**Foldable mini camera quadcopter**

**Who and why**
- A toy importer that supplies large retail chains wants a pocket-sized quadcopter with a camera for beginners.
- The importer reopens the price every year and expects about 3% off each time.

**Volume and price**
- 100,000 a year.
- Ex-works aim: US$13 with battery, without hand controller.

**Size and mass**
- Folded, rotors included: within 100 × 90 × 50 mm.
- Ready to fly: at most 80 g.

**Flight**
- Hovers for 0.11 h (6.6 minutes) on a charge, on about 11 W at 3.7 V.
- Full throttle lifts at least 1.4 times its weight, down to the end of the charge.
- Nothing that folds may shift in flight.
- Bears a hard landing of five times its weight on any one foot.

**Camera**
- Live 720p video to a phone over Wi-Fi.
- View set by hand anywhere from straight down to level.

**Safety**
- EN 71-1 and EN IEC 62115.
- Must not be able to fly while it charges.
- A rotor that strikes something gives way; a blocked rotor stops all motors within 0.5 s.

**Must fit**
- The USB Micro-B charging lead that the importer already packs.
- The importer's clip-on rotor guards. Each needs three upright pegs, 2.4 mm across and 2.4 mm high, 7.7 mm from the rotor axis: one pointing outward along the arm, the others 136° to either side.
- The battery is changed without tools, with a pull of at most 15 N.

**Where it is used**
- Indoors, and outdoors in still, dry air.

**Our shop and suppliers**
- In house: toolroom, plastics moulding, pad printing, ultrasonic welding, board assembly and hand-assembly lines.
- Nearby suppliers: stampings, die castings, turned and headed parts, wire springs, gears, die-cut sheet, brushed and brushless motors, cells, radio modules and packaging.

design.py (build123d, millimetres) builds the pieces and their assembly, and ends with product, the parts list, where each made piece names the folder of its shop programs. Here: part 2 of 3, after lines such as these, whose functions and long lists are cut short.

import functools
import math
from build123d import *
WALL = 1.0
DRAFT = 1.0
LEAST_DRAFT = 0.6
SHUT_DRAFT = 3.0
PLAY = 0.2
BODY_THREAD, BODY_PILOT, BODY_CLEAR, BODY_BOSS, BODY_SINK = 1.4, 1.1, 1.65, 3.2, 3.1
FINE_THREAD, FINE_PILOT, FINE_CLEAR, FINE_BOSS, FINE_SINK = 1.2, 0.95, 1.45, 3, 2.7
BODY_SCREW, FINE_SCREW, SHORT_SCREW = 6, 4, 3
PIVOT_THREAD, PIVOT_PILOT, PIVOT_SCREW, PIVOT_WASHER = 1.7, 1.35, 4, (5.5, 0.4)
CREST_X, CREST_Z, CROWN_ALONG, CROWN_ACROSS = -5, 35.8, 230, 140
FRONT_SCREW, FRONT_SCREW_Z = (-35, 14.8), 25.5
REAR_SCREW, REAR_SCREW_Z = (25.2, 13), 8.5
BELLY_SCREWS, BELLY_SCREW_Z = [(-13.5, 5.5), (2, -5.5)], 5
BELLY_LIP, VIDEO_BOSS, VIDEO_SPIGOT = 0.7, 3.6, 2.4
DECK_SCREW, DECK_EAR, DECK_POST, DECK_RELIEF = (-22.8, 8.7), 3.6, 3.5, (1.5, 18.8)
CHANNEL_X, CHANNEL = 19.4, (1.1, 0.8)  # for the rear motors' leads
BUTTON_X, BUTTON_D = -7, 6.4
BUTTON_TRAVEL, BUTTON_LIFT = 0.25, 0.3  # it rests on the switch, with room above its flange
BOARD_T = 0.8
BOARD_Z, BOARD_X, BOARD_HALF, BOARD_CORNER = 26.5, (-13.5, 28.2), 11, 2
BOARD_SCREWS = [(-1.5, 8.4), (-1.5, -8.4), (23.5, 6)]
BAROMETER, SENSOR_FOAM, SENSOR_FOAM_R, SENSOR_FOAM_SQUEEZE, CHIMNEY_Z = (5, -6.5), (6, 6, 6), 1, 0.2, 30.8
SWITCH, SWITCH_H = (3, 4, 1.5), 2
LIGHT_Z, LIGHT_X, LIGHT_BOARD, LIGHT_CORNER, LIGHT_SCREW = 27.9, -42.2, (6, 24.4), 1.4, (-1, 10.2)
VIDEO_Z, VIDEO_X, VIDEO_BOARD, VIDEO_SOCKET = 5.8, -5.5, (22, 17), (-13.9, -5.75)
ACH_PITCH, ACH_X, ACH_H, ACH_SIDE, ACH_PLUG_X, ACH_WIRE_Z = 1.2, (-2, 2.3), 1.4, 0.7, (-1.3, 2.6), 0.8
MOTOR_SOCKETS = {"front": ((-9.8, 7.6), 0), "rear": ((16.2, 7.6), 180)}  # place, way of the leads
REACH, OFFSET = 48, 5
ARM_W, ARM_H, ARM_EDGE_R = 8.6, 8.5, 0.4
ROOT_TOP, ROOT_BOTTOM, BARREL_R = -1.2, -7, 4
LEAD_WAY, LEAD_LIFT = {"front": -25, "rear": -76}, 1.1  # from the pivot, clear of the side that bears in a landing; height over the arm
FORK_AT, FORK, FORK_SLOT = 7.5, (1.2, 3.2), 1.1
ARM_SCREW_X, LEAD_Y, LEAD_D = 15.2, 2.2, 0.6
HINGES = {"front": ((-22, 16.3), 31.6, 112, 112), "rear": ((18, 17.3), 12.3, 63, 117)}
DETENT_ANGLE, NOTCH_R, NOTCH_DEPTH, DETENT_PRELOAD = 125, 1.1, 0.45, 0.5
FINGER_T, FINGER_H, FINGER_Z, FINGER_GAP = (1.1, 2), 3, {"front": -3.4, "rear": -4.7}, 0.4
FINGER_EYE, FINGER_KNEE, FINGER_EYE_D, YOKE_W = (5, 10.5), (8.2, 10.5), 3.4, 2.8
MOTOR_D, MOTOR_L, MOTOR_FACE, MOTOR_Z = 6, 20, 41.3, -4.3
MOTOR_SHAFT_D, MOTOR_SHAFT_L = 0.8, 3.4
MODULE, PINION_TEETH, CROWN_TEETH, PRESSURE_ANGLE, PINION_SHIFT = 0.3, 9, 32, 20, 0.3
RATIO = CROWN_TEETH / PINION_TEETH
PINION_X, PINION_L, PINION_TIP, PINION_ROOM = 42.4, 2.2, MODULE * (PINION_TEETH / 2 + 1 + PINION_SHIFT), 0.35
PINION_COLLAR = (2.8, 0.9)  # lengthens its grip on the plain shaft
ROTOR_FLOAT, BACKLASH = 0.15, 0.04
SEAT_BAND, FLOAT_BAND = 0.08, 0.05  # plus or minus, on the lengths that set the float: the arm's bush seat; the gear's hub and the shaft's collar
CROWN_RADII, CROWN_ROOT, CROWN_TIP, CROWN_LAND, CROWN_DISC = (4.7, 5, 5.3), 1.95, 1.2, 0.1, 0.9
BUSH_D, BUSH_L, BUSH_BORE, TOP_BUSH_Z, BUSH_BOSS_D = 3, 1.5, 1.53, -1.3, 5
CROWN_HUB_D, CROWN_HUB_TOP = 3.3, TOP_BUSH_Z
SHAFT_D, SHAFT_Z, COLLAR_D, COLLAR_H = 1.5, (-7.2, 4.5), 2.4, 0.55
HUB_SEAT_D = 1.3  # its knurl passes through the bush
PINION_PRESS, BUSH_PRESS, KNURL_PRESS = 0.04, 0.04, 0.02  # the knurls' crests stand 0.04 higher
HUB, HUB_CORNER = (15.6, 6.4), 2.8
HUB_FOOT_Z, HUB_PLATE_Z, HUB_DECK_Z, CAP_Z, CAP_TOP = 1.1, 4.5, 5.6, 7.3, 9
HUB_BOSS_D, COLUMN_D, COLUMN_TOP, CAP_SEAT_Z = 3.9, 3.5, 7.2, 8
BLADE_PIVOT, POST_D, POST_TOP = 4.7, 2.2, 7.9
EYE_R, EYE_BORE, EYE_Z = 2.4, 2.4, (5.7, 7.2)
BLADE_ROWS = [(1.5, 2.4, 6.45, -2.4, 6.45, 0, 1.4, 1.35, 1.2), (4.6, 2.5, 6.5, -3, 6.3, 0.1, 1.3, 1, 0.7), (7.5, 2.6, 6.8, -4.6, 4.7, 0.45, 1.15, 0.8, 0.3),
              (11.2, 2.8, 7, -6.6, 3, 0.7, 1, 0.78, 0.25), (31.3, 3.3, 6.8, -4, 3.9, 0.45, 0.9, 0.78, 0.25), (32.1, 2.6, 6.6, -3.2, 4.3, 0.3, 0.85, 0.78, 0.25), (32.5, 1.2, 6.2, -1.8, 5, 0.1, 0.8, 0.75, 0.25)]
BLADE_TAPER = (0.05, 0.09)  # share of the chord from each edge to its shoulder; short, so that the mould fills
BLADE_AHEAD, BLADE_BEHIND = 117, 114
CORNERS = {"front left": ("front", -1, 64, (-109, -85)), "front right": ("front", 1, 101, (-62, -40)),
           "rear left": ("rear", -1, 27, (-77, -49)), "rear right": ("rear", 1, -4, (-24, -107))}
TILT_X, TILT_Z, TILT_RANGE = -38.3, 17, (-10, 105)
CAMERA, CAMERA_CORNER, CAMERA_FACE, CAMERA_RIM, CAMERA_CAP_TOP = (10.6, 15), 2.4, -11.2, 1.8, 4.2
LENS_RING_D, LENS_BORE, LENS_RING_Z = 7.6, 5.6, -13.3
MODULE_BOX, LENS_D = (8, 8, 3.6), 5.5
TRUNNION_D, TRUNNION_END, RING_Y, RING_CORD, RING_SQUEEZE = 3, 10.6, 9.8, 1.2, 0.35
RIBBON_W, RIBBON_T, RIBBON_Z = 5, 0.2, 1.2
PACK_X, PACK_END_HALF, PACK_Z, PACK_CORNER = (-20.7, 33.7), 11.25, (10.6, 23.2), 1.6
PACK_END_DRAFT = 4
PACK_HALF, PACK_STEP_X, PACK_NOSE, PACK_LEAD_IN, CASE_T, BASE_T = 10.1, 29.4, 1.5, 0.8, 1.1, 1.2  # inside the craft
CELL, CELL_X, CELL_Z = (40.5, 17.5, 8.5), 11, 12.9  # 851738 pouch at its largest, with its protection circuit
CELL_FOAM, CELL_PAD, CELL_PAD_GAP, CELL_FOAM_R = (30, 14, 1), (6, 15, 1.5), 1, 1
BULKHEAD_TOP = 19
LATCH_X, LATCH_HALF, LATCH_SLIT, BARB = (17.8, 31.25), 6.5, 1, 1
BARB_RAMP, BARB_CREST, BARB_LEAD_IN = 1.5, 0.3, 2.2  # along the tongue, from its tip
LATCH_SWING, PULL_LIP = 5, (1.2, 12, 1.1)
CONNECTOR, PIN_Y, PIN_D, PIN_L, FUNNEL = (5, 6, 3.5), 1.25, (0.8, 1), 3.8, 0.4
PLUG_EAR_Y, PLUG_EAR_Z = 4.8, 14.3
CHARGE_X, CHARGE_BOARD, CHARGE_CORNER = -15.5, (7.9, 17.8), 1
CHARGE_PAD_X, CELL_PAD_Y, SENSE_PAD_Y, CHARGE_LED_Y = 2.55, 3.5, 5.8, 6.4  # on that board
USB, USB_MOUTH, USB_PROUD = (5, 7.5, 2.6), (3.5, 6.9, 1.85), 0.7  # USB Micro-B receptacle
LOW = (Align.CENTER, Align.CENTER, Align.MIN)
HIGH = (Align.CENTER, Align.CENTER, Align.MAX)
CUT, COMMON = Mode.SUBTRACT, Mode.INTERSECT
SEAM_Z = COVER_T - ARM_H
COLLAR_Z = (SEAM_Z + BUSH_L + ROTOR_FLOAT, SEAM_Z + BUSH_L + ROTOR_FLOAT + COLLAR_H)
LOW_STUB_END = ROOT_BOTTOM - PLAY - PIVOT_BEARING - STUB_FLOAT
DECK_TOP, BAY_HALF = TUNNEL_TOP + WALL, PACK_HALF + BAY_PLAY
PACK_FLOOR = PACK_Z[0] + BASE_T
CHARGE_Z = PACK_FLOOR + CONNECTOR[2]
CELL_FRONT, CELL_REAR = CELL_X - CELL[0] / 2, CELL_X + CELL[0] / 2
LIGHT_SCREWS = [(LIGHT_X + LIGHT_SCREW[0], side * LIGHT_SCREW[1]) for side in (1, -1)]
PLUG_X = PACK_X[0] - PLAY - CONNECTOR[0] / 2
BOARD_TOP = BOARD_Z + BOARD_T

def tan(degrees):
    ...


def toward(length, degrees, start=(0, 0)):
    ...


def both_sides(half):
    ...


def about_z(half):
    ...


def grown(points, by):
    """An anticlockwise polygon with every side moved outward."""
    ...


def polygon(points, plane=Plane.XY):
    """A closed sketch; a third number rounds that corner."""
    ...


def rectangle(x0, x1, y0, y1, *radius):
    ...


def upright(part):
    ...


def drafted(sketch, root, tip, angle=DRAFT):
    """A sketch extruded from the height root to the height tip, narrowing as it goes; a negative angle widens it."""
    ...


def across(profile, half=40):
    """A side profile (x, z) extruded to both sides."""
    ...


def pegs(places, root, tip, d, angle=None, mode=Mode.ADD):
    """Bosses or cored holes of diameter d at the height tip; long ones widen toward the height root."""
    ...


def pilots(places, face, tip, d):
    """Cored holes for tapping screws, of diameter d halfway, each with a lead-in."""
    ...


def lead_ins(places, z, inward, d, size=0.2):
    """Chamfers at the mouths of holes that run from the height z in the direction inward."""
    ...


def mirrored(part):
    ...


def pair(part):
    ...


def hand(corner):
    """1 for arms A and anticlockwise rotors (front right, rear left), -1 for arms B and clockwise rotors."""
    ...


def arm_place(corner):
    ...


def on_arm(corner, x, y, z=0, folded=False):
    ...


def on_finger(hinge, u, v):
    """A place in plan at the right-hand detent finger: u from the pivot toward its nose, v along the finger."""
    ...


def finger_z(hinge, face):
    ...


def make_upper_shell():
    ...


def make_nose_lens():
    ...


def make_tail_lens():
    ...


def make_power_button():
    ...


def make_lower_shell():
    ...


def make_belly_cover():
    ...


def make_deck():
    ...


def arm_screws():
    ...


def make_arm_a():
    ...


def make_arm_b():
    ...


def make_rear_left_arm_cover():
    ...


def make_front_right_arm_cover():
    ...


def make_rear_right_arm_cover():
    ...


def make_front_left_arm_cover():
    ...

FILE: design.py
def detent_spring(hinge, entry):
    """Two tapered fingers on a yoke; the barrels come in from the side entry, where the noses are bevelled."""
    at = functools.partial(on_finger, hinge)
    nose_r, face, length = NOTCH_R - 0.1, BARREL_R + FINGER_GAP, FINGER_EYE[1]
    tip = BARREL_R - NOTCH_DEPTH - DETENT_PRELOAD
    eye, knee = at(*FINGER_EYE), at(*FINGER_KNEE)
    with BuildPart() as bevel:
        plane = Plane((*at(0, 0), finger_z(hinge, entry)), x_dir=Vector(at(1, 0)) - Vector(at(0, 0)), z_dir=Vector(at(0, 1)) - Vector(at(0, 0)))
        inward = -entry * plane.y_dir.Z
        extrude(polygon([(tip - 0.1, 0), (tip + 0.7, 0), (tip - 0.1, 1.1 * inward)], plane), 2 * nose_r, both=True)
    with BuildPart() as spring:
        with BuildSketch(Plane.XY.offset(finger_z(hinge, -1))):
            add(polygon([at(face, 0), at(face + FINGER_T[0], 0), at(face + FINGER_T[1], length), at(face, length)]))
            for a, b, width in ((at(tip + nose_r, 0), at(face + 0.3, 0), 2 * nose_r), (eye, knee, YOKE_W), (knee, (knee[0], 0), YOKE_W)):
                SlotCenterPoint((Vector(a) + Vector(b)) / 2, b, width)
            with Locations(eye):
                Circle(FINGER_EYE_D / 2)
                Circle(BODY_CLEAR / 2 - 0.03, mode=CUT)
            mirror(about=Plane.XZ)
        extrude(amount=FINGER_H)
        add(pair(bevel.part), mode=CUT)
    return spring.part


def make_front_detent_spring():
    return detent_spring("front", -1)


def make_rear_detent_spring():
    return detent_spring("rear", 1)


# ---------------------------------------------------------------- drive

def pinion_half_tooth(radius):
    """Half the angle that a tooth of the pinion takes at this radius."""
    pitch = MODULE * PINION_TEETH / 2
    base = pitch * math.cos(math.radians(PRESSURE_ANGLE))
    involute = lambda r: math.tan(a := math.acos(min(base / r, 1))) - a
    return (math.pi / 2 + 2 * PINION_SHIFT * tan(PRESSURE_ANGLE)) / PINION_TEETH + involute(pitch) - involute(radius)


def make_pinion():
    pitch = MODULE * PINION_TEETH / 2
    root, tip, base = PINION_TIP - 2.5 * MODULE, PINION_TIP, pitch * math.cos(math.radians(PRESSURE_ANGLE))
    flank = lambda radius, side: toward(radius, side * math.degrees(pinion_half_tooth(radius)))
    with BuildSketch() as tooth:
        with BuildLine():
            for side in (1, -1):
                Polyline((0, 0), flank(base, side))
                ThreePointArc(flank(base, side), flank((pitch + tip) / 2 - 0.05, side), flank(tip, side))
            Line(flank(tip, 1), flank(tip, -1))
        make_face()
    with BuildPart() as pinion:
        with BuildSketch():
            Circle(root)
            with PolarLocations(0, PINION_TEETH):
                add(tooth.sketch)
        extrude(amount=PINION_L)
        pegs([(0, 0)], 0, -PINION_COLLAR[1], PINION_COLLAR[0])
        pegs([(0, 0)], -PINION_COLLAR[1], PINION_L, MOTOR_SHAFT_D - PINION_PRESS, 0, CUT)
        lead_ins([(0, 0)], -PINION_COLLAR[1], 1, MOTOR_SHAFT_D - PINION_PRESS, 0.15)
    return pinion.part


def crown_tooth_section(radius):
    """A face gear meshes as a rack whose pressure angle grows with the radius."""
    rolling = radius / RATIO
    base = MODULE * PINION_TEETH / 2 * math.cos(math.radians(PRESSURE_ANGLE))
    slope = math.tan(math.acos(base / rolling))
    half = math.pi * radius / CROWN_TEETH - rolling * pinion_half_tooth(rolling) - ROTOR_FLOAT * slope - BACKLASH / 2
    tip = max(CROWN_TIP, rolling + (CROWN_LAND / 2 - half) / slope)
    flank = [(half + (depth - rolling) * slope, MOTOR_Z + depth) for depth in (tip, PINION_TIP + ROTOR_FLOAT)]
    return polygon(about_z([*flank, (flank[1][0], MOTOR_Z + CROWN_ROOT + 0.05)]), Plane.YZ.offset(radius))


@functools.cache
def make_crown_gear():
    disc = MOTOR_Z + CROWN_ROOT
    with BuildPart() as tooth:
        loft([crown_tooth_section(r) for r in CROWN_RADII], ruled=True)
    with BuildPart() as gear:
        pegs([(0, 0)], disc, disc + CROWN_DISC, 2 * CROWN_RADII[-1] + 0.1)
        pegs([(0, 0)], disc, COLLAR_Z[1], CROWN_HUB_D)
        pegs([(0, 0)], disc, CROWN_HUB_TOP, BUSH_D - 0.3)
        with PolarLocations(0, CROWN_TEETH, start_angle=180 / CROWN_TEETH):
            add(tooth.part)
        pegs([(0, 0)], COLLAR_Z[1], CROWN_HUB_TOP, SHAFT_D - KNURL_PRESS, 0, CUT)
        lead_ins([(0, 0)], COLLAR_Z[1], 1, SHAFT_D - KNURL_PRESS, 0.3)
    return gear.part


def shaft_profile():
    r, collar, seat = SHAFT_D / 2, COLLAR_D / 2, HUB_SEAT_D / 2
    low, high = SHAFT_Z
    return [(0, low), (r - 0.2, low), (r, low + 0.3), (r, COLLAR_Z[0]), (collar, COLLAR_Z[0]), (collar, COLLAR_Z[1]), (r, COLLAR_Z[1]),
            (r, HUB_FOOT_Z), (seat, HUB_FOOT_Z + 0.2), (seat, high - 0.15), (seat - 0.15, high), (0, high)]


def make_rotor_shaft():
    """Knurled under the crown gear and under the hub."""
    with BuildPart() as shaft:
        revolve(polygon(shaft_profile(), Plane.XZ), Axis.Z)
    return shaft.part


def make_bush():
    with BuildPart() as bush:
        Cylinder(BUSH_D / 2, BUSH_L, align=LOW)
        chamfer(bush.edges().filter_by(GeomType.CIRCLE), 0.15)
        Hole(BUSH_BORE / 2)
    return bush.part


def make_motor_can():
    with BuildPart() as can:
        Cylinder(MOTOR_D / 2, MOTOR_L, align=HIGH)
        fillet(can.edges().group_by(Axis.Z)[-1], 0.3)
        Hole(MOTOR_SHAFT_D / 2 + 0.015, MOTOR_L - 2)
    return can.part


def make_motor_shaft():
    with BuildPart() as shaft:
        pegs([(0, 0)], 2.05 - MOTOR_L, MOTOR_SHAFT_L, MOTOR_SHAFT_D, 0)
        chamfer(shaft.edges().group_by(Axis.Z)[-1], 0.1)
    return shaft.part


# ---------------------------------------------------------------- rotors

POSTS = [(BLADE_PIVOT, 0), (-BLADE_PIVOT, 0)]


def make_rotor_hub():
    centre = [(0, 0)]
    with BuildPart() as hub:
        with BuildSketch(Plane.XY.offset(HUB_PLATE_Z)):
            RectangleRounded(*HUB, HUB_CORNER)
        extrude(amount=HUB_DECK_Z - HUB_PLATE_Z)
        pegs(centre, HUB_PLATE_Z, HUB_FOOT_Z, HUB_BOSS_D, DRAFT)
        pegs(POSTS, HUB_DECK_Z, POST_TOP, POST_D)
        chamfer(hub.edges().group_by(Axis.Z)[-1], 0.3)
        pegs(centre, HUB_DECK_Z, COLUMN_TOP, COLUMN_D)
        pegs(centre, HUB_FOOT_Z, SHAFT_Z[1], HUB_SEAT_D - KNURL_PRESS, 0, CUT)
        lead_ins(centre, HUB_FOOT_Z, 1, HUB_SEAT_D - KNURL_PRESS, 0.3)
        pilots(centre, COLUMN_TOP, SHAFT_Z[1], FINE_PILOT)
    return hub.part


def make_hub_cap():
    centre = [(0, 0)]
    with BuildPart() as cap:
        with BuildSketch(Plane.XY.offset(CAP_Z)):
            RectangleRounded(*HUB, HUB_CORNER)
        extrude(amount=CAP_TOP - CAP_Z)
        fillet(cap.edges().group_by(Axis.Z)[-1], 0.4)
        pegs(centre, CAP_Z, COLUMN_TOP, COLUMN_D)
        with BuildSketch(Plane.XY.offset(CAP_TOP)):  # three fine lines
            Rectangle(HUB[0] - 1.4, 0.3)
            with Locations(*POSTS):
                Rectangle(0.3, HUB[1] - 1.4)
        extrude(amount=-0.1, mode=CUT)
        pegs(centre, CAP_TOP, CAP_SEAT_Z, FINE_SINK, 0, CUT)
        pegs(centre, CAP_SEAT_Z, COLUMN_TOP, FINE_CLEAR, 0, CUT)
        pegs(POSTS, CAP_Z, POST_TOP + 0.15, POST_D + 0.15, 0, CUT)
    return cap.part


def blade_section(span, lead_y, lead_z, trail_y, trail_z, camber, thickness, shoulder, land):
    def at(share, rise):
        return (lead_y + share * (trail_y - lead_y), lead_z + share * (trail_z - lead_z) + 4 * camber * share * (1 - share) + rise)

    with BuildSketch(Plane.YZ.offset(span)) as aerofoil:
        with BuildLine():
            for side in (0.5, -0.5):
                front, back = at(BLADE_TAPER[0], side * shoulder), at(1 - BLADE_TAPER[1], side * shoulder)
                Line(at(0, side * land), front)
                ThreePointArc(front, at(0.5, side * thickness), back)
                Line(back, at(1, side * land))
            for edge in (0, 1):
                Line(at(edge, land / 2), at(edge, -land / 2))
        make_face()
    return aerofoil.sketch


@functools.cache
def make_anticlockwise_blade():
    with BuildPart() as blade:
        loft([blade_section(*row) for row in BLADE_ROWS], ruled=True)
        with BuildSketch(Plane.XY.offset(EYE_Z[0])):
            Circle(EYE_R)
            add(rectangle(0, BLADE_ROWS[0][0], -EYE_R, EYE_R))
            Circle(EYE_BORE / 2, mode=CUT)
        extrude(amount=EYE_Z[1] - EYE_Z[0])
    return blade.part


def make_clockwise_blade():
    return mirrored(make_anticlockwise_blade())


# ---------------------------------------------------------------- camera

def camera_plan(inset):
    with BuildSketch() as plan:
        RectangleRounded(CAMERA[0] - 2 * inset, CAMERA[1] - 2 * inset, CAMERA_CORNER - inset)
    return plan.sketch


def camera_room():
    with BuildPart() as room:
        add(drafted(camera_plan(WALL + 0.1), CAMERA_RIM, CAMERA_FACE + WALL, LEAST_DRAFT))
        add(drafted(rectangle(-CAMERA[0] / 2 - 0.3, 0, -RIBBON_W / 2 - 0.3, RIBBON_W / 2 + 0.3), RIBBON_Z - 0.3, CAMERA_RIM, -SHUT_DRAFT))
        fillet(room.edges().group_by(Axis.Z)[0], 0.5)
    return room.part


def make_camera_case():
    with BuildPart() as case:
        add(drafted(camera_plan(0), 0, CAMERA_FACE, DRAFT))
        fillet(case.edges().group_by(Axis.Z)[0], 1.4)
        add(drafted(camera_plan(0), 0, CAMERA_RIM, 0))
        pegs([(0, 0)], CAMERA_FACE + 0.5, LENS_RING_Z, LENS_RING_D, DRAFT)
        with BuildPart() as trunnions:
            Cylinder(TRUNNION_D / 2, 2 * TRUNNION_END, rotation=(90, 0, 0))
            chamfer(trunnions.edges().filter_by(GeomType.CIRCLE), 0.2)
        add(camera_room(), mode=CUT)
        pegs([(0, 0)], LENS_RING_Z, CAMERA_FACE + WALL, LENS_BORE, mode=CUT)
    return case.part


def camera_hood(inset):
    half = CAMERA[0] / 2 - inset
    with BuildPart() as hood:
        add(drafted(camera_plan(inset), CAMERA_RIM, CAMERA_CAP_TOP - inset, 0))
        with BuildSketch(Plane.XZ):
            Circle(math.hypot(half, CAMERA_RIM + 0.6 - 0.5 * inset))
        extrude(amount=CAMERA[1], both=True, mode=COMMON)
    return hood.part


def make_camera_cap():
    with BuildPart() as cap:
        add(camera_hood(0))
        add(camera_hood(WALL + 0.1), mode=CUT)
        end = CAMERA[1] / 2 - WALL - 0.2
        add(pair(drafted(rectangle(-2.8, 2.8, end - WALL, end), CAMERA_CAP_TOP - WALL - 0.1, CAMERA_RIM - 1, 0)))  # locating tabs
    return cap.part


def make_camera_module():
    with BuildPart() as module:
        with Locations((0, 0, CAMERA_FACE + WALL)):
            Box(*MODULE_BOX, align=LOW)
        chamfer(module.edges().group_by(Axis.Z)[0], 0.4)
        pegs([(0, 0)], CAMERA_FACE + WALL, LENS_RING_Z + 0.3, LENS_D, 0)
        pegs([(0, 0)], LENS_RING_Z + 0.3, LENS_RING_Z + 0.9, 2, 45, CUT)
    return module.part


RIBBON_PATH = [(-3.6, CAMERA_FACE + WALL + MODULE_BOX[2]), (-3.6, RIBBON_Z), (-6, RIBBON_Z), (-6, 2.9), (-3.6, 5.3), (-1.5, 5.3)]


def make_camera_ribbon():
    with BuildPart() as ribbon:
        with BuildSketch(Plane.XZ):
            with BuildLine():
                FilletPolyline(*RIBBON_PATH, radius=0.7)
            trace(line_width=RIBBON_T)
        extrude(amount=RIBBON_W / 2, both=True)
    return ribbon.part


def make_friction_ring():
    with BuildPart() as ring:
        Torus((TRUNNION_D + RING_CORD) / 2, RING_CORD / 2)
    return ring.part


# ---------------------------------------------------------------- battery

def pack_plan(inset):
    front, rear = PACK_X
    half = [(rear, PACK_END_HALF - PACK_CORNER), (rear - PACK_CORNER, PACK_END_HALF), (PACK_STEP_X, PACK_END_HALF), (PACK_STEP_X + PACK_HALF - PACK_END_HALF, PACK_HALF),
            (front + PACK_NOSE, PACK_HALF), (front, PACK_HALF - PACK_NOSE)]
    return polygon(grown(both_sides(half), -inset))


def pack(inset):
    plane = Plane.XY.offset(PACK_FLOOR)
    with BuildPart() as body:
        add(drafted(pack_plan(inset), PACK_FLOOR, PACK_Z[1] - inset, 0))
        draft(upright(body).filter_by(lambda f: f.normal_at().X > 0.5), plane, PACK_END_DRAFT)
        draft(upright(body), plane, LEAST_DRAFT)
    return body.part


NOSE_OPENING = (-USB[1] / 2 - 0.55, CHARGE_LED_Y + 0.9)


def pack_room():
    """The inside of the case, and the opening in its nose for both sockets and the charge light."""
    with BuildPart() as room:
        add(pack(CASE_T))
        add(drafted(rectangle(PACK_X[0] - 0.3, PACK_X[0] + 2, *NOSE_OPENING), CHARGE_Z + BOARD_T + USB[2] + 0.2, PACK_FLOOR, -SHUT_DRAFT))
    return room.part


def nose_lead_in(z, inward):
    front = PACK_X[0]
    return across([(front - 0.2, z - inward * 0.2), (front + PACK_LEAD_IN + 0.2, z - inward * 0.2), (front - 0.2, z + inward * (PACK_LEAD_IN + 0.2))])


def make_battery_case():
    bulkhead = CELL_FRONT - CELL_PAD_GAP - BASE_T
    with BuildPart() as case:
        add(pack(0))
        chamfer(case.edges().group_by(Axis.Z)[-1], 0.3)
        add([pack_room(), nose_lead_in(PACK_Z[1], -1)], mode=CUT)
        # Ribs that hold the charge board down and back the bulkhead
        add(pair(drafted(rectangle(bulkhead - 0.3 - CASE_T, bulkhead - 0.3, PACK_HALF - 2.4, PACK_HALF - 0.7), CHARGE_Z + BOARD_T + 0.05, PACK_Z[1] - CASE_T + 0.2, -LEAST_DRAFT)))
    return case.part


def latch_relief():
    """The tongue's tip is bevelled, so that it lifts clear of the cell."""
    tip = LATCH_X[1]
    return across([(tip - 3, PACK_FLOOR), (tip + 0.2, PACK_FLOOR - 0.4), (tip + 0.3, PACK_FLOOR + 0.1)], LATCH_HALF + 0.2)


def make_battery_base():
    (root, tip), front = LATCH_X, PACK_X[0]
    lip, bulkhead = PACK_HALF - CASE_T - 0.1, CELL_FRONT - CELL_PAD_GAP
    with BuildPart() as base:
        add(drafted(pack_plan(0), PACK_FLOOR, PACK_Z[0], 0))
        add(nose_lead_in(PACK_Z[0], 1), mode=CUT)
        # Rails that locate the case and carry the cell; the cell's bulkhead, braced by the charge board's rests
        add(pair(drafted(rectangle(bulkhead - 0.5, CELL_REAR - 0.4, LATCH_HALF + LATCH_SLIT + 0.1, lip), PACK_FLOOR, CELL_Z, 0)))
        add(pair(drafted(rectangle(bulkhead - 0.5, root - 1, 3.5, 3.5 + BASE_T), PACK_FLOOR, CELL_Z, 0)))
        add(drafted(rectangle(bulkhead - BASE_T - 0.05, bulkhead, 0.1 - lip, lip - 0.1), PACK_FLOOR, BULKHEAD_TOP, LEAST_DRAFT))
        add(pair(drafted(rectangle(front + 2.2, bulkhead - 0.5, lip - BASE_T - 0.05, lip - 0.05), PACK_FLOOR, CHARGE_Z, LEAST_DRAFT)))
        # The socket lies between two posts, which close the case's opening, and before two stops
        socket_end, socket_half = front + CONNECTOR[0] + 0.05, CONNECTOR[1] / 2 + 0.05
        for y0, y1 in ((NOSE_OPENING[0] - 0.05, -socket_half), (socket_half, NOSE_OPENING[1] + 0.05)):
            add(drafted(rectangle(front + 0.05, front + BASE_T + 0.05, y0, y1), PACK_FLOOR, CHARGE_Z - 0.05, LEAST_DRAFT))
        add(pair(drafted(rectangle(socket_end, socket_end + BASE_T, 2.1, 4), PACK_FLOOR, PACK_FLOOR + 2.5, 0)))
        # Latch tongue with its barb
        with BuildSketch(Plane.XY.offset(PACK_Z[0])):
            add(rectangle(root, tip + LATCH_SLIT, -LATCH_HALF - LATCH_SLIT, LATCH_HALF + LATCH_SLIT))
            add(rectangle(root, tip, -LATCH_HALF, LATCH_HALF), mode=CUT)
        extrude(amount=BASE_T, mode=CUT)
        crest, heel = tip - BARB_RAMP, tip - BARB_RAMP - BARB_CREST
        add(across([(tip, PACK_Z[0]), (crest, PACK_Z[0] - BARB), (heel, PACK_Z[0] - BARB), (heel - BARB_LEAD_IN, PACK_Z[0])], LATCH_HALF - 0.5))
        add(latch_relief(), mode=CUT)
        with Locations((PACK_X[1] - PULL_LIP[0] / 2, 0, PACK_Z[0])):  # for a fingernail
            Box(*PULL_LIP, align=HIGH)
    return base.part


def make_block(size, radius=0):
    with BuildPart() as block:
        Box(*size, align=LOW)
        if radius:
            fillet(block.edges().filter_by(Axis.Z), radius)
    return block.part


def make_cell():
    with BuildPart() as cell:
        Box(*CELL, align=LOW)
        fillet(cell.edges().filter_by(Axis.X), 0.6)
    return cell.part


def make_cell_foam():
    return make_block(CELL_FOAM, CELL_FOAM_R)


def make_cell_pad():
    return make_block(CELL_PAD, CELL_FOAM_R)


def make_sensor_foam():
    """Open-celled and without adhesive, so that the barometer breathes through it."""
    # It is drawn as cut; fitted, it yields over the barometer
    return make_block(SENSOR_FOAM, SENSOR_FOAM_R)


def contact_pins(start, end, grow, end_grow=None):
    """The two poles, of unlike diameters; with end_grow they are cones."""
    with BuildPart() as pins:
        for side, d in zip((1, -1), PIN_D):
            with Locations(Plane.YZ.offset(start) * Pos(side * PIN_Y, CONNECTOR[2] / 2)):
                if end_grow is None:
                    Cylinder(d / 2 + grow, end - start, align=LOW)
                else:
                    Cone(d / 2 + grow, d / 2 + end_grow, end - start, align=LOW)
    return pins.part


def make_battery_socket():
    front, tail = -CONNECTOR[0] / 2, CHARGE_X + CHARGE_PAD_X - PACK_X[0] - CONNECTOR[0] / 2
    with BuildPart() as socket:
        Box(*CONNECTOR, align=LOW)
        with Locations((front + BASE_T + 0.6, 0)):
            Box(1, CONNECTOR[1] + 2.4, CONNECTOR[2], align=LOW)
        add([contact_pins(front, front + PIN_L + 0.3, 0.01), contact_pins(front, front + FUNNEL, FUNNEL, 0.01)], mode=CUT)
        # Solder tails, bent up to the charge board
        add(contact_pins(-front, tail, -0.1))
        pegs([(tail, PIN_Y), (tail, -PIN_Y)], CONNECTOR[2] / 2 - 0.5, CONNECTOR[2], 0.9, 0)
    return socket.part


def make_charge_socket():
    with BuildPart() as socket:
        Box(*USB, align=(Align.MIN, Align.CENTER, Align.MIN))
        chamfer(socket.edges().filter_by(Axis.X).group_by(Axis.Z)[0], 0.7)
        with BuildSketch(Plane.YZ):
            with Locations((0, USB[2] / 2 + 0.1)):
                mouth = Rectangle(*USB_MOUTH[1:])
            chamfer(mouth.vertices().group_by(Axis.Y)[0], 0.75)
            with Locations((0, USB[2] / 2 + 0.4)):
                Rectangle(5, 0.6, mode=CUT)  # tongue
        extrude(amount=USB_MOUTH[0], mode=CUT)
    return socket.part


def make_battery_plug():
    with BuildPart() as plug:
        Box(*CONNECTOR, align=LOW)
        with BuildSketch(Plane.XY.offset(PLUG_EAR_Z - PACK_FLOOR)):
            SlotCenterToCenter(2 * PLUG_EAR_Y, 3.2, rotation=90)
            with Locations((0, PLUG_EAR_Y), (0, -PLUG_EAR_Y)):
                Circle(FINE_CLEAR / 2, mode=CUT)
        extrude(amount=WALL)
        point = CONNECTOR[0] / 2 + PLAY + PIN_L - FUNNEL
        add([contact_pins(CONNECTOR[0] / 2, point, 0), contact_pins(point, point + FUNNEL, 0, -0.25)])
    return plug.part


# ---------------------------------------------------------------- boards

BOARD_OUTLINE = both_sides([(BOARD_X[1], BOARD_HALF - BOARD_CORNER), (BOARD_X[1] - BOARD_CORNER, BOARD_HALF), (BOARD_X[0], BOARD_HALF)])
BOARD_HOLE = 1.5


def clipped_at_front(size, corner):
    x, y = size[0] / 2, size[1] / 2
    return both_sides([(x, y), (corner - x, y), (-x, y - corner)])


LIGHT_OUTLINE, CHARGE_OUTLINE = clipped_at_front(LIGHT_BOARD, LIGHT_CORNER), clipped_at_front(CHARGE_BOARD, CHARGE_CORNER)


def bare_board(outline, holes=()):
    with BuildPart() as board:
        with BuildSketch():
            add(polygon(outline))
            for hole in holes:
                with Locations(hole):
                    Circle(BOARD_HOLE / 2, mode=CUT)
        extrude(amount=BOARD_T)
    return board.part


def make_flight_board():
    return bare_board(BOARD_OUTLINE, BOARD_SCREWS)


def make_light_board():
    return bare_board(LIGHT_OUTLINE, both_sides([LIGHT_SCREW]))


def make_charge_board():
    return bare_board(CHARGE_OUTLINE)


def make_video_board():
    with BuildPart() as board:
        with BuildSketch():
            Rectangle(*VIDEO_BOARD)
            with Locations(*((x - VIDEO_X, y) for x, y in BELLY_SCREWS)):
                Circle(VIDEO_SPIGOT / 2 + 0.1, mode=CUT)
        extrude(amount=BOARD_T)
        with Locations((0, 0, BOARD_T)):
            Box(7, 7, 0.9, align=LOW)  # video and Wi-Fi chip
            with Locations((7, 3)):
                Box(4, 5, 1.5, align=LOW)  # flash memory
        with Locations((1.5 - VIDEO_BOARD[0] / 2, 0)):
            Box(3, RIBBON_W + 0.8, 1, align=HIGH)  # ribbon socket
    return board.part


def make_power_switch():
    with BuildPart() as switch:
        Box(*SWITCH, align=LOW)
        pegs([(0, 0)], SWITCH[2], 0.5, 1.7, 0, CUT)
    return switch.part


def make_switch_plunger():
    with BuildPart() as plunger:
        pegs([(0, 0)], 0.5 + BUTTON_TRAVEL, SWITCH_H, 1.6)
    return plunger.part


def ach_housing(ways, grow):
    """The plug, with its leads toward +x; a rib on one side keys it."""
    half = ((ways - 1) * ACH_PITCH + 1.6) / 2 + grow
    with BuildPart() as housing:
        with BuildSketch(Plane.XY.offset(0.25)):
            add(rectangle(ACH_PLUG_X[0] - grow, ACH_PLUG_X[1], -half, half))
            add(rectangle(-0.4 - grow, 0.4 + grow, 0, half + 0.2))
        extrude(amount=ACH_H - 0.25)
    return housing.part


def make_ach_socket(ways):
    half = ((ways - 1) * ACH_PITCH + 1.6) / 2 + ACH_SIDE
    with BuildPart() as socket:
        extrude(rectangle(*ACH_X, -half, half), ACH_H)
        add(ach_housing(ways, -0.01), mode=CUT)
    return socket.part


def make_ach_plug(ways):
    return ach_housing(ways, 0)


def make_screw(d, length, washer=None):
    """Pan-head tapping screw with a cross recess; a washer head is lower, on a flange."""
    head, high, point = round(1.9 * d, 1) / 2, (0.65 if washer else 0.83) * d, 0.8 * d
    with BuildPart() as screw:
        revolve(polygon([(0, -length), (0.1 * d, -length), (d / 2, point - length), (d / 2, 0), (head, 0), (head, 0.55 * high), (0.7 * head, high), (0, high)], Plane.XZ), Axis.Z)
        if washer:
            Cylinder(washer[0] / 2, washer[1], align=LOW)
        with BuildSketch(Plane.XY.offset(high)):
            Rectangle(1.1 * d, 0.25 * d)
            Rectangle(0.25 * d, 1.1 * d)
        extrude(amount=-0.6 * high, mode=CUT)
    return screw.part


# ---------------------------------------------------------------- assembly

def from_below(point, z):
    return Location((point[0], point[1], z), (180, 0, 0))


def at_pod(corner, z=0):
    return arm_place(corner) * Pos(REACH, hand(corner) * OFFSET, z)


def along_motor(corner, x):
    return arm_place(corner) * Location((x, hand(corner) * OFFSET, MOTOR_Z), (0, 90, 0))


def hub_place(corner):
    return Location(at_pod(corner).position, (0, 0, CORNERS[corner][2]))


def blade_place(corner, k):
    return hub_place(corner) * Rot(Z=180 * k) * Pos(BLADE_PIVOT, 0) * Rot(Z=CORNERS[corner][3][k])


def socket_place(corner):
    hinge, side = CORNERS[corner][:2]
    (x, y), way = MOTOR_SOCKETS[hinge]
    return Location((x, side * y, BOARD_TOP), (0, 0, way))


A_CORNERS = [c for c in CORNERS if hand(c) > 0]
B_CORNERS = [c for c in CORNERS if hand(c) < 0]
CAMERA_PLACE = Pos(TILT_X, 0, TILT_Z)
LIGHT_SOCKET_PLACE = Pos(LIGHT_X, 0, LIGHT_Z + BOARD_T)
VIDEO_SOCKET_PLACE = Location((*VIDEO_SOCKET, VIDEO_Z), (0, 180, 0))

if __name__ == "__main__":
    arm_a, arm_b, socket, plug, pad = make_arm_a(), make_arm_b(), make_ach_socket(2), make_ach_plug(2), make_cell_pad()
    can, motor_shaft, pinion, gear, shaft, bush = make_motor_can(), make_motor_shaft(), make_pinion(), make_crown_gear(), make_rotor_shaft(), make_bush()
    hub, cap, blade_a, blade_b, ring = make_rotor_hub(), make_hub_cap(), make_anticlockwise_blade(), make_clockwise_blade(), make_friction_ring()
    body_screw, fine_screw, short_screw = make_screw(BODY_THREAD, BODY_SCREW), make_screw(FINE_THREAD, FINE_SCREW), make_screw(FINE_THREAD, SHORT_SCREW)
    pivot_screw = make_screw(PIVOT_THREAD, PIVOT_SCREW, PIVOT_WASHER)
    assembly = Compound(children=[
        Location() * make_lower_shell(),  # Lower shell-1
        Location() * make_upper_shell(),  # Upper shell-1
        Location() * make_belly_cover(),  # Belly cover-1
        Location() * make_deck(),  # Deck-1
        Location() * make_nose_lens(),  # Nose lens-1
        Location() * make_tail_lens(),  # Tail lens-1
        Pos(BUTTON_X, 0) * make_power_button(),  # Power button-1
        Pos(Z=BOARD_Z) * make_flight_board(),  # Flight board-1
        Pos(LIGHT_X, 0, LIGHT_Z) * make_light_board(),  # Light board-1
        Pos(VIDEO_X, 0, VIDEO_Z) * make_video_board(),  # Video board-1
        Pos(BUTTON_X, 0, BOARD_TOP) * make_power_switch(),  # Power switch-1
        Pos(BUTTON_X, 0, BOARD_TOP) * make_switch_plunger(),  # Switch plunger-1
        VIDEO_SOCKET_PLACE * make_ach_socket(3),  # Video socket-1
        VIDEO_SOCKET_PLACE * make_ach_plug(3),  # Video plug-1
        LIGHT_SOCKET_PLACE * socket,  # Light socket-1
        LIGHT_SOCKET_PLACE * plug,  # Light plug-1
        *[socket_place(c) * socket for c in CORNERS],  # Motor socket
        *[socket_place(c) * plug for c in CORNERS],  # Motor plug
        Pos(*BAROMETER, BOARD_TOP) * make_sensor_foam(),  # Sensor foam-1
        Location() * make_battery_case(),  # Battery case-1
        Location() * make_battery_base(),  # Battery base-1
        Pos(CELL_X, 0, CELL_Z) * make_cell(),  # Cell-1
        Pos(CELL_X, 0, CELL_Z + CELL[2]) * make_cell_foam(),  # Cell foam-1
        Location((CELL_FRONT, 0, CELL_Z + CELL_PAD[0] / 2), (0, -90, 0)) * pad,  # Cell pad-1
        Location((CELL_REAR, 0, CELL_Z + CELL_PAD[0] / 2), (0, 90, 0)) * pad,  # Cell pad-2
        Pos(CHARGE_X, 0, CHARGE_Z) * make_charge_board(),  # Charge board-1
        Pos(CHARGE_X - CHARGE_BOARD[0] / 2 - USB_PROUD, 0, CHARGE_Z + BOARD_T) * make_charge_socket(),  # Charge socket-1
        Pos(PACK_X[0] + CONNECTOR[0] / 2, 0, PACK_FLOOR) * make_battery_socket(),  # Battery socket-1
        Pos(PLUG_X, 0, PACK_FLOOR) * make_battery_plug(),  # Battery plug-1
        CAMERA_PLACE * make_camera_case(),  # Camera case-1
        CAMERA_PLACE * make_camera_cap(),  # Camera cap-1
        CAMERA_PLACE * make_camera_module(),  # Camera module-1
        CAMERA_PLACE * make_camera_ribbon(),  # Camera ribbon-1
        *[CAMERA_PLACE * Location((0, side * RING_Y, 0), (90, 0, 0)) * ring for side in (1, -1)],  # Friction ring
        *[arm_place(c) * arm_a for c in A_CORNERS],  # Arm A
        *[arm_place(c) * arm_b for c in B_CORNERS],  # Arm B
        arm_place("front left") * make_front_left_arm_cover(),  # Front left arm cover-1
        arm_place("front right") * make_front_right_arm_cover(),  # Front right arm cover-1
        arm_place("rear left") * make_rear_left_arm_cover(),  # Rear left arm cover-1
        arm_place("rear right") * make_rear_right_arm_cover(),  # Rear right arm cover-1
        Location() * make_front_detent_spring(),  # Front detent spring-1
        Location() * make_rear_detent_spring(),  # Rear detent spring-1
        *[along_motor(c, MOTOR_FACE) * can for c in CORNERS],  # Motor can
        *[along_motor(c, MOTOR_FACE) * motor_shaft for c in CORNERS],  # Motor shaft
        *[along_motor(c, PINION_X) * Rot(Z=180) * pinion for c in CORNERS],  # Pinion
        *[at_pod(c) * gear for c in CORNERS],  # Crown gear
        *[at_pod(c) * shaft for c in CORNERS],  # Rotor shaft
        *[at_pod(c, z) * bush for z in (TOP_BUSH_Z, SEAM_Z) for c in CORNERS],  # Bush
        *[hub_place(c) * hub for c in CORNERS],  # Rotor hub
        *[hub_place(c) * cap for c in CORNERS],  # Hub cap
        *[blade_place(c, k) * blade_a for c in A_CORNERS for k in (0, 1)],  # Anticlockwise blade
        *[blade_place(c, k) * blade_b for c in B_CORNERS for k in (0, 1)],  # Clockwise blade
        *[hub_place(c) * Pos(Z=CAP_SEAT_Z) * short_screw for c in CORNERS],  # Hub screw
        *[arm_place(c) * from_below((x, hand(c) * y), -ARM_H) * fine_screw for c in CORNERS for x, y in arm_screws()],  # Arm screw
        *[from_below(p, z) * body_screw for at, z in ((FRONT_SCREW, FRONT_SCREW_Z), (REAR_SCREW, REAR_SCREW_Z)) for p in both_sides([at])],  # Shell screw
        *[arm_place(c) * from_below((0, 0), LOW_STUB_END) * pivot_screw for c in CORNERS],  # Pivot screw
        *[Pos(*p, finger_z(hinge, 1)) * body_screw for hinge in HINGES for p in both_sides([on_finger(hinge, *FINGER_EYE)])],  # Detent screw
        *[Pos(*p, DECK_TOP) * fine_screw for p in both_sides([DECK_SCREW])],  # Deck screw
        *[Pos(*p, BOARD_TOP) * short_screw for p in BOARD_SCREWS],  # Board screw
        *[Pos(*p, LIGHT_Z + BOARD_T) * short_screw for p in LIGHT_SCREWS],  # Light screw
        *[Pos(*p, PLUG_EAR_Z + WALL) * fine_screw for p in both_sides([(PLUG_X, PLUG_EAR_Y)])],  # Plug screw
        *[from_below(p, BELLY_SCREW_Z) * fine_screw for p in BELLY_SCREWS],  # Belly screw
    ])

    # ------------------------------------------------------------ product

    GREY, BLACK = "#dcdcda plastic", "#2b2b2e plastic"
    UP, DOWN = [0, 0, 1], [0, 0, -1]
    NUMBER = {c: k + 1 for k, c in enumerate(CORNERS)}

    def made(name, material, finish, **more):
        return {name: {"folder": name.lower().replace(" ", "_"), "material": material, "finish": finish, **more}}

    def bought(name, what, finish, material, grams, **more):
        return {name: {"bought": what, "finish": finish, "material": material, "grams": grams, **more}}

    def copies(name, *numbers):
        return [f"{name}-{n}" for n in numbers]

    def parts(c):
        """The names of the copies at one corner."""
        n, k = NUMBER[c], (A_CORNERS if hand(c) > 0 else B_CORNERS).index(c)
        names = {key: f"{name}-{n}" for key, name in dict(socket="Motor socket", plug="Motor plug", can="Motor can", spindle="Motor shaft", pinion="Pinion", gear="Crown gear", shaft="Rotor shaft",
                                                          top_bush="Bush", hub="Rotor hub", cap="Hub cap", hub_screw="Hub screw", pivot_screw="Pivot screw").items()}
        return dict(names, arm=f"Arm {'A' if hand(c) > 0 else 'B'}-{k + 1}", cover=f"{c.capitalize()} arm cover-1", low_bush=f"Bush-{n + 4}", screws=copies("Arm screw", *range(4 * n - 3, 4 * n + 1)),
                    finger=f"{CORNERS[c][0].capitalize()} detent spring-1", blades=copies("Anticlockwise blade" if hand(c) > 0 else "Clockwise blade", 2 * k + 1, 2 * k + 2))

    def way(place):
        return list((place * Pos(Z=1)).position - place.position)

    def stowed(c):
        """Hub across the arm, both blades lying back along it."""
        hinge, side, hub_angle, swings = CORNERS[c]
        back = side * HINGES[hinge][2] + 180
        turn = (back - hand(c) * STOW_SWING - hub_angle + 90) % 180 - 90
        pose = {f"{c} rotor": turn * hand(c)}
        for k, swing in enumerate(swings):
            pose[f"{c} blade {k + 1}"] = (back - hand(c) * STOW_SPREAD - hub_angle - turn - 180 * k + 180) % 360 - 180 - swing
        return pose

    def lead(d, finish, corners, bodies="frame"):
        """A wire along straight runs through these corners, bent at three diameters."""
        points, radius = [Vector(p) for p in corners], 3.1 * d
        bodies = [bodies] * len(points) if isinstance(bodies, str) else bodies
        ways = [(b - a).normalized() for a, b in zip(points, points[1:])]
        through = [(bodies[0], points[0], ways[0])]
        for body, corner, before, after in zip(bodies[1:], points[1:], ways, ways[1:]):
            setback = radius * tan(before.get_angle(after) / 2)
            through += [(body, corner - before * setback, before), (body, corner + after * setback, after)]
        through.append((bodies[-1], points[-1], ways[-1]))
        through = [a for a, b in zip(through, through[1:]) if (a[1] - b[1]).length > 0.15] + through[-1:]
        return {"d": d, "finish": finish, "through": [[body, [round(v, 2) for v in p], [round(v, 3) for v in w]] for body, p, w in through]}

    def at_plug(place, aside, out=0):
        """Where a lead leaves an ACH plug, or a point further out."""
        return tuple((place * Pos(ACH_PLUG_X[1] + out, aside, ACH_WIRE_Z)).position)

    def motor_lead(c, k):
        """From the motor's end cap through the comb, up the hollow stub, through fork or channel, and in a loop of slack down into its plug."""
        hinge, side = CORNERS[c][:2]
        s, (pivot, top), way = 2 * k - 1, HINGES[hinge][:2], LEAD_WAY[hinge]
        spread, cap, z = s * (-1 if hinge == "front" else 1), MOTOR_FACE - MOTOR_L, top + LEAD_LIFT
        arm = [(along, OFFSET + aside * spread, MOTOR_Z) for along, aside in ((cap, 1.2), (cap - 1.1, 1.2), (ARM_SCREW_X + 2.2, LEAD_Y), (ARM_SCREW_X - 2.2, LEAD_Y))]
        arm += [(6.5, 3.4 + 0.6 * spread, MOTOR_Z), (0.3, 0.1 + 0.35 * spread, MOTOR_Z)]
        beside = lambda out: toward(s * LEAD_D / 2, way + 90, toward(out, way, pivot))
        if hinge == "front":
            body = [(*beside(-0.2), z), (*beside(FORK_AT + 2), z)]
        else:
            x, y = CHANNEL_X + s * LEAD_D / 2, BAY_HALF + WALL + LEAD_D / 2
            loop = LOOP_Z + s * LEAD_D / 2
            body, z = [(*beside(-0.2), z), (x, y + 0.05, z), (x, y - 0.05, loop)], loop
        pin = side * s * ACH_PITCH / 2 * (1 if hinge == "front" else -1)
        turn = at_plug(socket_place(c), pin, 2.6 + 0.4 * s * (hinge == "rear"))
        points = [on_arm(c, *p) for p in arm] + [(a, side * b, h) for a, b, h in body] + [(*turn[:2], z), turn, at_plug(socket_place(c), pin)]
        colour = (("white", "black") if hand(c) > 0 else ("red", "blue"))[pin > 0]
        return lead(LEAD_D, f"{colour} plastic", points, [f"{c} arm"] * len(arm) + ["frame"] * (len(body) + 3))

    def float_length(datum, face, band=FLOAT_BAND):
        """A length that sets a rotor's float, between two faces of one piece."""
        return {"datums": [datum], "features": [{"at": face, "place": band}]}

    LOOP_Z, HARNESS_Z = 32.1, 31.1
    STOW_SWING, STOW_SPREAD = 100, 14
    MOTOR = "coreless DC motor 0620, 6 x 20 mm, 3.7 V, 1.6 A, 0.75 ohm, 63000 rpm without load"
    SWITCH_UNIT = "tact switch 3 x 4 x 2 mm, 1.6 N"
    CAMERA_UNIT = "camera module 720p, 8 x 8 mm, with ribbon"
    BATTERY = ["Battery case-1", "Battery base-1", "Cell-1", "Cell foam-1", *copies("Cell pad", 1, 2), "Battery socket-1", "Charge board-1", "Charge socket-1"]
    pieces = {
        **made("Upper shell", "ABS", GREY), **made("Lower shell", "ABS", GREY), **made("Belly cover", "ABS", GREY), **made("Deck", "ABS", GREY), **made("Power button", "ABS", GREY),
        **made("Nose lens", "PC", "#141416 plastic"), **made("Tail lens", "PC", "#141416 plastic"),  # tinted, the tail one deep red: they look black, and let their lights through
        **made("Arm A", "ABS", GREY), **made("Arm B", "ABS", GREY),
        **{name: piece for c in CORNERS for name, piece in made(f"{c.capitalize()} arm cover", "ABS", GREY).items()},
        **made("Front detent spring", "acetal (POM)", "white plastic", flexible=True), **made("Rear detent spring", "acetal (POM)", "white plastic", flexible=True),
        **made("Pinion", "PA6", "white plastic"), **made("Crown gear", "acetal (POM)", "white plastic"), **made("Rotor shaft", "stainless steel 304", "stainless steel"),
        **made("Rotor hub", "ABS", "#19191b plastic"), **made("Hub cap", "ABS", "#19191b plastic"),
        **made("Anticlockwise blade", "PP", BLACK), **made("Clockwise blade", "PP", BLACK),
        **made("Camera case", "ABS", GREY), **made("Camera cap", "ABS", GREY), **made("Battery case", "ABS", GREY), **made("Battery base", "ABS", GREY),
        **made("Cell foam", "foam", "black foam"), **made("Cell pad", "foam", "black foam"), **made("Sensor foam", "foam", "black foam"),
        **made("Flight board", "FR4", "green"), **made("Light board", "FR4", "green"), **made("Charge board", "FR4", "green"),
        **bought("Motor can", MOTOR, "nickel", "steel", 2.5), **bought("Motor shaft", MOTOR, "stainless steel", "steel", 0.08),
        **bought("Bush", "sintered bronze bush 1.5 x 3 x 1.5, oiled", "bronze", "sintered bronze", 0.06),
        **bought("Cell", "lithium polymer cell 851738, 3.7 V 0.43 Ah 25C, with protection circuit and thermistor", "aluminium", "lithium polymer", 10.3),
        **bought("Battery socket", "keyed battery socket, 2 poles, 2.5 mm pitch, 8 A", "black plastic", "PA6", 0.25),
        **bought("Battery plug", "keyed battery plug, 2 poles, 2.5 mm pitch, 8 A", "black plastic", "PA6", 0.3),
        **bought("Camera module", CAMERA_UNIT, "black plastic", "PC", 0.6), **bought("Camera ribbon", CAMERA_UNIT, "#c47a1c plastic", "copper on polyimide", 0.05, flexible=True),
        **bought("Video board", "Wi-Fi video module 2.4 GHz, 3.7 V 0.9 W", "green", "FR4", 2.2),
        **bought("Charge socket", "USB Micro-B receptacle, Molex 47346-0001", "nickel", "steel", 0.2),
        **bought("Video socket", "JST ACH socket BM03B-ACHSS, 3 ways, 2 A", "ivory plastic", "PA6", 0.04), **bought("Video plug", "JST ACH plug ACHR-03V-S, 3 ways, 2 A", "white plastic", "PA6", 0.03),
        **{name: piece for user in ("Motor", "Light") for name, piece in (bought(f"{user} socket", "JST ACH socket BM02B-ACHSS, 2 ways, 2 A", "ivory plastic", "PA6", 0.03)
                                                                          | bought(f"{user} plug", "JST ACH plug ACHR-02V-S, 2 ways, 2 A", "white plastic", "PA6", 0.02)).items()},
        **bought("Power switch", SWITCH_UNIT, "stainless steel", "PA6", 0.05), **bought("Switch plunger", SWITCH_UNIT, "black plastic", "PA6", 0.01),
        "Friction ring": {"bought": f"ORING {TRUNNION_D}x{RING_CORD}"},
        **{name: {"bought": f"TAPPING {BODY_THREAD}x{BODY_SCREW}"} for name in ("Shell screw", "Detent screw")},
        **{name: {"bought": f"TAPPING {FINE_THREAD}x{FINE_SCREW}"} for name in ("Arm screw", "Belly screw", "Deck screw", "Plug screw")},
        **{name: {"bought": f"TAPPING {FINE_THREAD}x{SHORT_SCREW}"} for name in ("Board screw", "Hub screw", "Light screw")},
        **bought("Pivot screw", f"washer-head tapping screw {PIVOT_THREAD} x {PIVOT_SCREW}, cross recess", "zinc steel", "steel", 0.15,
                 threads=[{"male": True, "d": PIVOT_THREAD, "pitch": -0.64, "from": [0, 0, 0], "to": [0, 0, -PIVOT_SCREW]}]),
    }
    bodies = {"frame": ["Lower shell-1", "Upper shell-1"], "battery": BATTERY, "button": ["Power button-1", "Switch plunger-1"],
              "camera": ["Camera case-1", "Camera cap-1", "Camera module-1", "Camera ribbon-1", *copies("Friction ring", 1, 2)]}
    # The battery's weld is ultrasonic, and its energy director isn't drawn; the cell is taped to its rails, and its pads are self-adhesive
    # The plugs click into their sockets, and can be lifted out again
    joins = [["Battery case-1", "Battery base-1", "weld"], ["Cell-1", "Battery base-1", "glue"], *([name, "Cell-1", "glue"] for name in ("Cell foam-1", *copies("Cell pad", 1, 2))),
             ["Battery socket-1", "Charge board-1", "solder"], ["Charge socket-1", "Charge board-1", "solder"],
             ["Camera cap-1", "Camera case-1", "glue"], ["Camera module-1", "Camera case-1", "glue"], ["Camera ribbon-1", "Camera module-1", "solder"],
             ["Tail lens-1", "Upper shell-1", "glue"], ["Sensor foam-1", "Upper shell-1", "press"], ["Power switch-1", "Flight board-1", "solder"],
             *(join for user in ("Video", "Light") for join in ([f"{user} socket-1", f"{user} board-1", "solder"], [f"{user} plug-1", f"{user} socket-1", "press"]))]
    joints = [
        {"name": "camera tilt", "type": "hinge", "on": "frame", "moves": "camera", "at": [TILT_X, 0, TILT_Z], "axis": [0, 1, 0], "range": list(TILT_RANGE), "holds_by": ["Friction ring-1", "Upper shell-1"]},
        {"name": "power button", "type": "slide", "on": "frame", "moves": "button", "at": [BUTTON_X, 0, CREST_Z], "axis": DOWN, "range": [-BUTTON_LIFT, BUTTON_TRAVEL], "holds_by": ["Switch plunger-1", "Power switch-1"]},
        # Nobody presses the latch: a pull of about 10 N on the lip lifts it over the transom by its ramp
        {"name": "battery", "type": "slide", "on": "frame", "moves": "battery", "at": [PACK_X[1], 0, sum(PACK_Z) / 2], "axis": [1, 0, 0], "range": [0, 54], "comes_out": True,
         "after": {"battery latch": LATCH_SWING}, "holds_by": ["Battery base-1", "Lower shell-1"]}]
    stops = [{"joint": "power button", "at": -BUTTON_LIFT, "between": ["Power button-1", "Upper shell-1"]}, {"joint": "power button", "at": BUTTON_TRAVEL, "between": ["Switch plunger-1", "Power switch-1"]},
             *({"joint": "camera tilt", "at": at, "between": ["Camera case-1", "Lower shell-1"]} for at in TILT_RANGE),
             {"joint": "battery", "at": 0, "between": ["Battery case-1", "Lower shell-1"]}]
    couples, drives, bends, order = [], [], [], []
    for c, (hinge, side, _, swings) in CORNERS.items():
        p, h, fold = parts(c), hand(c), HINGES[hinge][3]
        bodies |= {f"{c} arm": [p["arm"], p["cover"], p["can"], p["top_bush"], p["low_bush"], p["pivot_screw"], *p["screws"]], f"{c} motor": [p["spindle"], p["pinion"]],
                   f"{c} rotor": [p["shaft"], p["gear"], p["hub"], p["cap"], p["hub_screw"]], **{f"{c} blade {k + 1}": [p["blades"][k]] for k in (0, 1)}}
        # The can is squeezed between the arm's cradles and the cover's saddles, and lies between two end stops
        # The knurls under crown gear and hub are drawn smooth
        joins += [[p[a], p[b], "press"] for a, b in (("top_bush", "arm"), ("low_bush", "cover"), ("pinion", "spindle"), ("gear", "shaft"), ("hub", "shaft"), ("can", "arm"))]
        joins += [[p["socket"], "Flight board-1", "solder"], [p["plug"], p["socket"], "press"]]
        rear = c.replace("front", "rear")
        joints += [
            {"name": f"{c} fold", "type": "hinge", "on": "frame", "moves": f"{c} arm", "at": list(arm_place(c).position), "axis": [0, 0, -h], "range": [0, fold], "holds_by": [p["finger"], p["arm"]],
             "after": stowed(c) | (stowed(rear) | {f"{rear} fold": HINGES["rear"][3]} if hinge == "front" else {})},
            {"name": f"{c} rotor", "type": "hinge", "on": f"{c} arm", "moves": f"{c} rotor", "at": list(at_pod(c).position), "axis": [0, 0, h]},
            {"name": f"{c} motor", "type": "hinge", "on": f"{c} arm", "moves": f"{c} motor", "at": list(along_motor(c, PINION_X).position), "axis": way(along_motor(c, PINION_X))},
            # A blade is free on its post: only spinning holds it out, and a knock folds it
            *({"name": f"{c} blade {k + 1}", "type": "hinge", "on": f"{c} rotor", "moves": f"{c} blade {k + 1}", "at": list((blade_place(c, k) * Pos(Z=EYE_Z[0])).position), "axis": UP, "holds_by": "load",
               "after": {f"{c} blade {2 - k}": -swings[1 - k]}, "range": sorted((h * BLADE_AHEAD - swings[k], -h * BLADE_BEHIND - swings[k]))} for k in (0, 1))]
        stops += [{"joint": f"{c} fold", "at": at, "between": [p["cover"], "Lower shell-1"]} for at in (0, fold)]
        stops += [{"joint": j["name"], "at": at, "between": [blade, p["hub"]]} for j, blade in zip(joints[-2:], p["blades"]) for at in j["range"]]
        couples.append({"follows": f"{c} motor", "drive": f"{c} rotor", "ratio": h * RATIO, "between": [p["pinion"], p["gear"]]})
        # The motor gives 0.56 N mm an ampere and idles on 0.08 A, and the mesh passes 88%: the rotor gets 1.7 N mm at 1.05 A, and 2.6 at 1.6 A, the controller's limit.
        # Hover takes 1.4 N mm at 10000 rpm (0.85 A). At full throttle the four lift 1.6 times the weight on a full cell, 1.45 at half charge (12000 rpm) and 1.3 near empty.
        drives.append({"joint": f"{c} rotor", "by": [p["can"], p["spindle"]], "rated": 0.0017, "peak": 0.0026, "speed": 72000})
        bends.append([p["finger"], p["arm"]])
        outward = way(along_motor(c, 0))
        order += [
            {"group": f"{c} gear", "steps": [{"put": [p["shaft"]]}, {"put": [p["gear"]], "from": UP, "travel": 12}]},
            {"group": f"{c} motor", "steps": [{"put": [p["can"], p["spindle"]]}, {"put": [p["pinion"]], "from": outward, "travel": 5}]},
            {"group": f"{c} cover", "steps": [{"put": [p["cover"]]}, {"put": [p["low_bush"]], "from": UP, "travel": 5}]},
            {"group": f"{c} rotor", "steps": [{"put": [p["hub"]]}, {"put": p["blades"], "from": UP, "travel": 8}, {"put": [p["cap"]], "from": UP, "travel": 5}, {"put": [p["hub_screw"]], "from": UP, "travel": 6}]},
            {"group": f"{c} arm", "steps": [{"put": [p["arm"]]}, {"put": [p["top_bush"]], "from": DOWN, "travel": 10}, {"put": [f"@{c} gear"], "from": DOWN, "travel": 14},
                                            {"put": [f"@{c} motor"], "from": DOWN, "travel": 10}, {"put": [f"@{c} cover"], "from": DOWN, "travel": 6}, {"put": p["screws"], "from": DOWN, "travel": 6}]}]
    order += [
        # The flight board comes with its three leads soldered in: to the battery plug, the light plug and the video plug.
        {"group": "flight board", "steps": [{"put": ["Flight board-1"]}, {"put": ["Power switch-1", "Switch plunger-1", *copies("Motor socket", 1, 2, 3, 4)], "from": UP, "travel": 5}]},
        {"group": "light board", "steps": [{"put": ["Light board-1"]}, {"put": ["Light socket-1"], "from": UP, "travel": 5}]},
        {"group": "video board", "steps": [{"put": ["Video board-1"]}, {"put": ["Video socket-1"], "from": DOWN, "travel": 5}]},
        {"group": "charge board", "steps": [{"put": ["Charge board-1"]}, {"put": ["Charge socket-1"], "from": UP, "travel": 5}, {"put": ["Battery socket-1"], "from": DOWN, "travel": 5}]},
        # No lead is fast to the upper shell. It is filled lying on its back, and the wired lower half is turned over onto it.
        {"group": "top", "steps": [{"put": ["Upper shell-1"]}, {"put": ["Tail lens-1"], "path": [[-2.5, 0, 0], [0, 0, -25]]}, {"put": ["Nose lens-1", "Power button-1", "Sensor foam-1"], "from": DOWN, "travel": 30}]},
        {"group": "camera", "steps": [{"put": ["Camera case-1"]}, {"put": ["Camera module-1", "Camera ribbon-1"], "from": UP, "travel": 18}, {"put": ["Camera cap-1"], "path": [[0, 0, 1.05], [14, 0, 0]]},
                                      {"put": ["Friction ring-1"], "from": [0, 1, 0], "travel": 4}, {"put": ["Friction ring-2"], "from": [0, -1, 0], "travel": 4}]},
        {"group": "cell", "steps": [{"put": ["Cell-1"]}, {"put": ["Cell foam-1"], "from": UP, "travel": 5}, {"put": ["Cell pad-1"], "from": [-1, 0, 0], "travel": 5}, {"put": ["Cell pad-2"], "from": [1, 0, 0], "travel": 5}]},
        {"group": "battery", "steps": [{"put": ["Battery base-1"]}, {"put": ["@charge board"], "from": UP, "travel": 10}, {"put": ["@cell"], "from": UP, "travel": 10}, {"put": ["Battery case-1"], "from": UP, "travel": 15}]},
        {"put": ["Lower shell-1"]},
        {"put": ["Rear detent spring-1"], "from": UP, "travel": 30},
        {"put": copies("Detent screw", 3, 4), "from": UP, "travel": 30},
        {"put": ["@camera"], "from": UP, "travel": 30},
        {"put": ["Deck-1"], "from": UP, "travel": 25},
        {"put": copies("Deck screw", 1, 2), "from": UP, "travel": 15},
        *(step for c in CORNERS for step in ({"put": [f"@{c} arm"], "from": UP, "travel": 35}, {"put": [parts(c)["pivot_screw"]], "from": DOWN, "travel": 8})),
        {"put": ["Front detent spring-1"], "from": UP, "travel": 12},
        {"put": copies("Detent screw", 1, 2), "from": UP, "travel": 12},
        {"put": ["@light board"], "from": UP, "travel": 12},
        {"put": ["@flight board"], "from": UP, "travel": 12},
        {"put": ["Battery plug-1"], "path": [[0, 0, 1], [-4.5, 0, 0], [0, 0, 25]]},
        {"put": [*copies("Light screw", 1, 2), *copies("Board screw", 1, 2, 3), *copies("Plug screw", 1, 2)], "from": UP, "travel": 25},
        {"put": ["Light plug-1", *copies("Motor plug", 1, 2, 3, 4)], "from": UP, "travel": 8},
        # The video lead and the camera's ribbon hang through the slot into the belly before the shells close.
        {"put": ["@top"], "from": UP, "travel": 30},
        {"put": copies("Shell screw", 1, 2, 3, 4), "from": DOWN, "travel": 35},
        {"put": ["@video board"], "from": DOWN, "travel": 12},
        {"put": ["Video plug-1"], "from": DOWN, "travel": 8},
        {"put": ["Belly cover-1"], "from": DOWN, "travel": 12},
        {"put": copies("Belly screw", 1, 2), "from": DOWN, "travel": 12},
        *({"put": [f"@{c} rotor"], "from": UP, "travel": 12} for c in CORNERS),
        {"put": ["@battery"], "from": [1, 0, 0], "travel": 56}]

    # Rail VBAT: the cell, 3.7 V, 6.7 A at most (it bears 10.7), through its protection circuit, the charge board, socket and plug (8 A) and two 22 AWG leads to J1 of the flight board.
    #   Four motors, 1.6 A each at most: low-side switches Q1 to Q4 (5 A), sockets J2 to J5 (2 A), two 28 AWG leads each through the hollow stubs.
    #     U1 reads each motor's current on its shunt, R24 to R27. It holds it to 1.6 A, and stops all four when one stays at that limit for 0.2 s, as a blocked rotor does.
    #   Video board, 0.25 A: switch Q6, holes J6, three leads and the video plug; it feeds the camera through the ribbon.
    #   Head lights, 10 to 12 mA: switch Q5, holes J7, two leads and the light plug.
    # Rail +3V0: regulator U5, 50 mA, for controller U1, gyroscope U2, barometer U3, radio U4 and the tail lights, all on the flight board.
    # Rail VBUS, with the battery out of the craft: 5 V from any USB lead, 0.3 A, to the charger on the charge board; a third lead from the cell brings it the thermistor.
    # The power button is an input of U1, which stops the motors and the video board, and sleeps.
    cables = [motor_lead(c, k) for c in CORNERS for k in (0, 1)]
    cup_x, pad_x, pad_z, tab_z = PLUG_X - CONNECTOR[0] / 2 + 0.6, CHARGE_X + CHARGE_PAD_X, CHARGE_Z + BOARD_T, CELL_Z + CELL[2] - 1.1
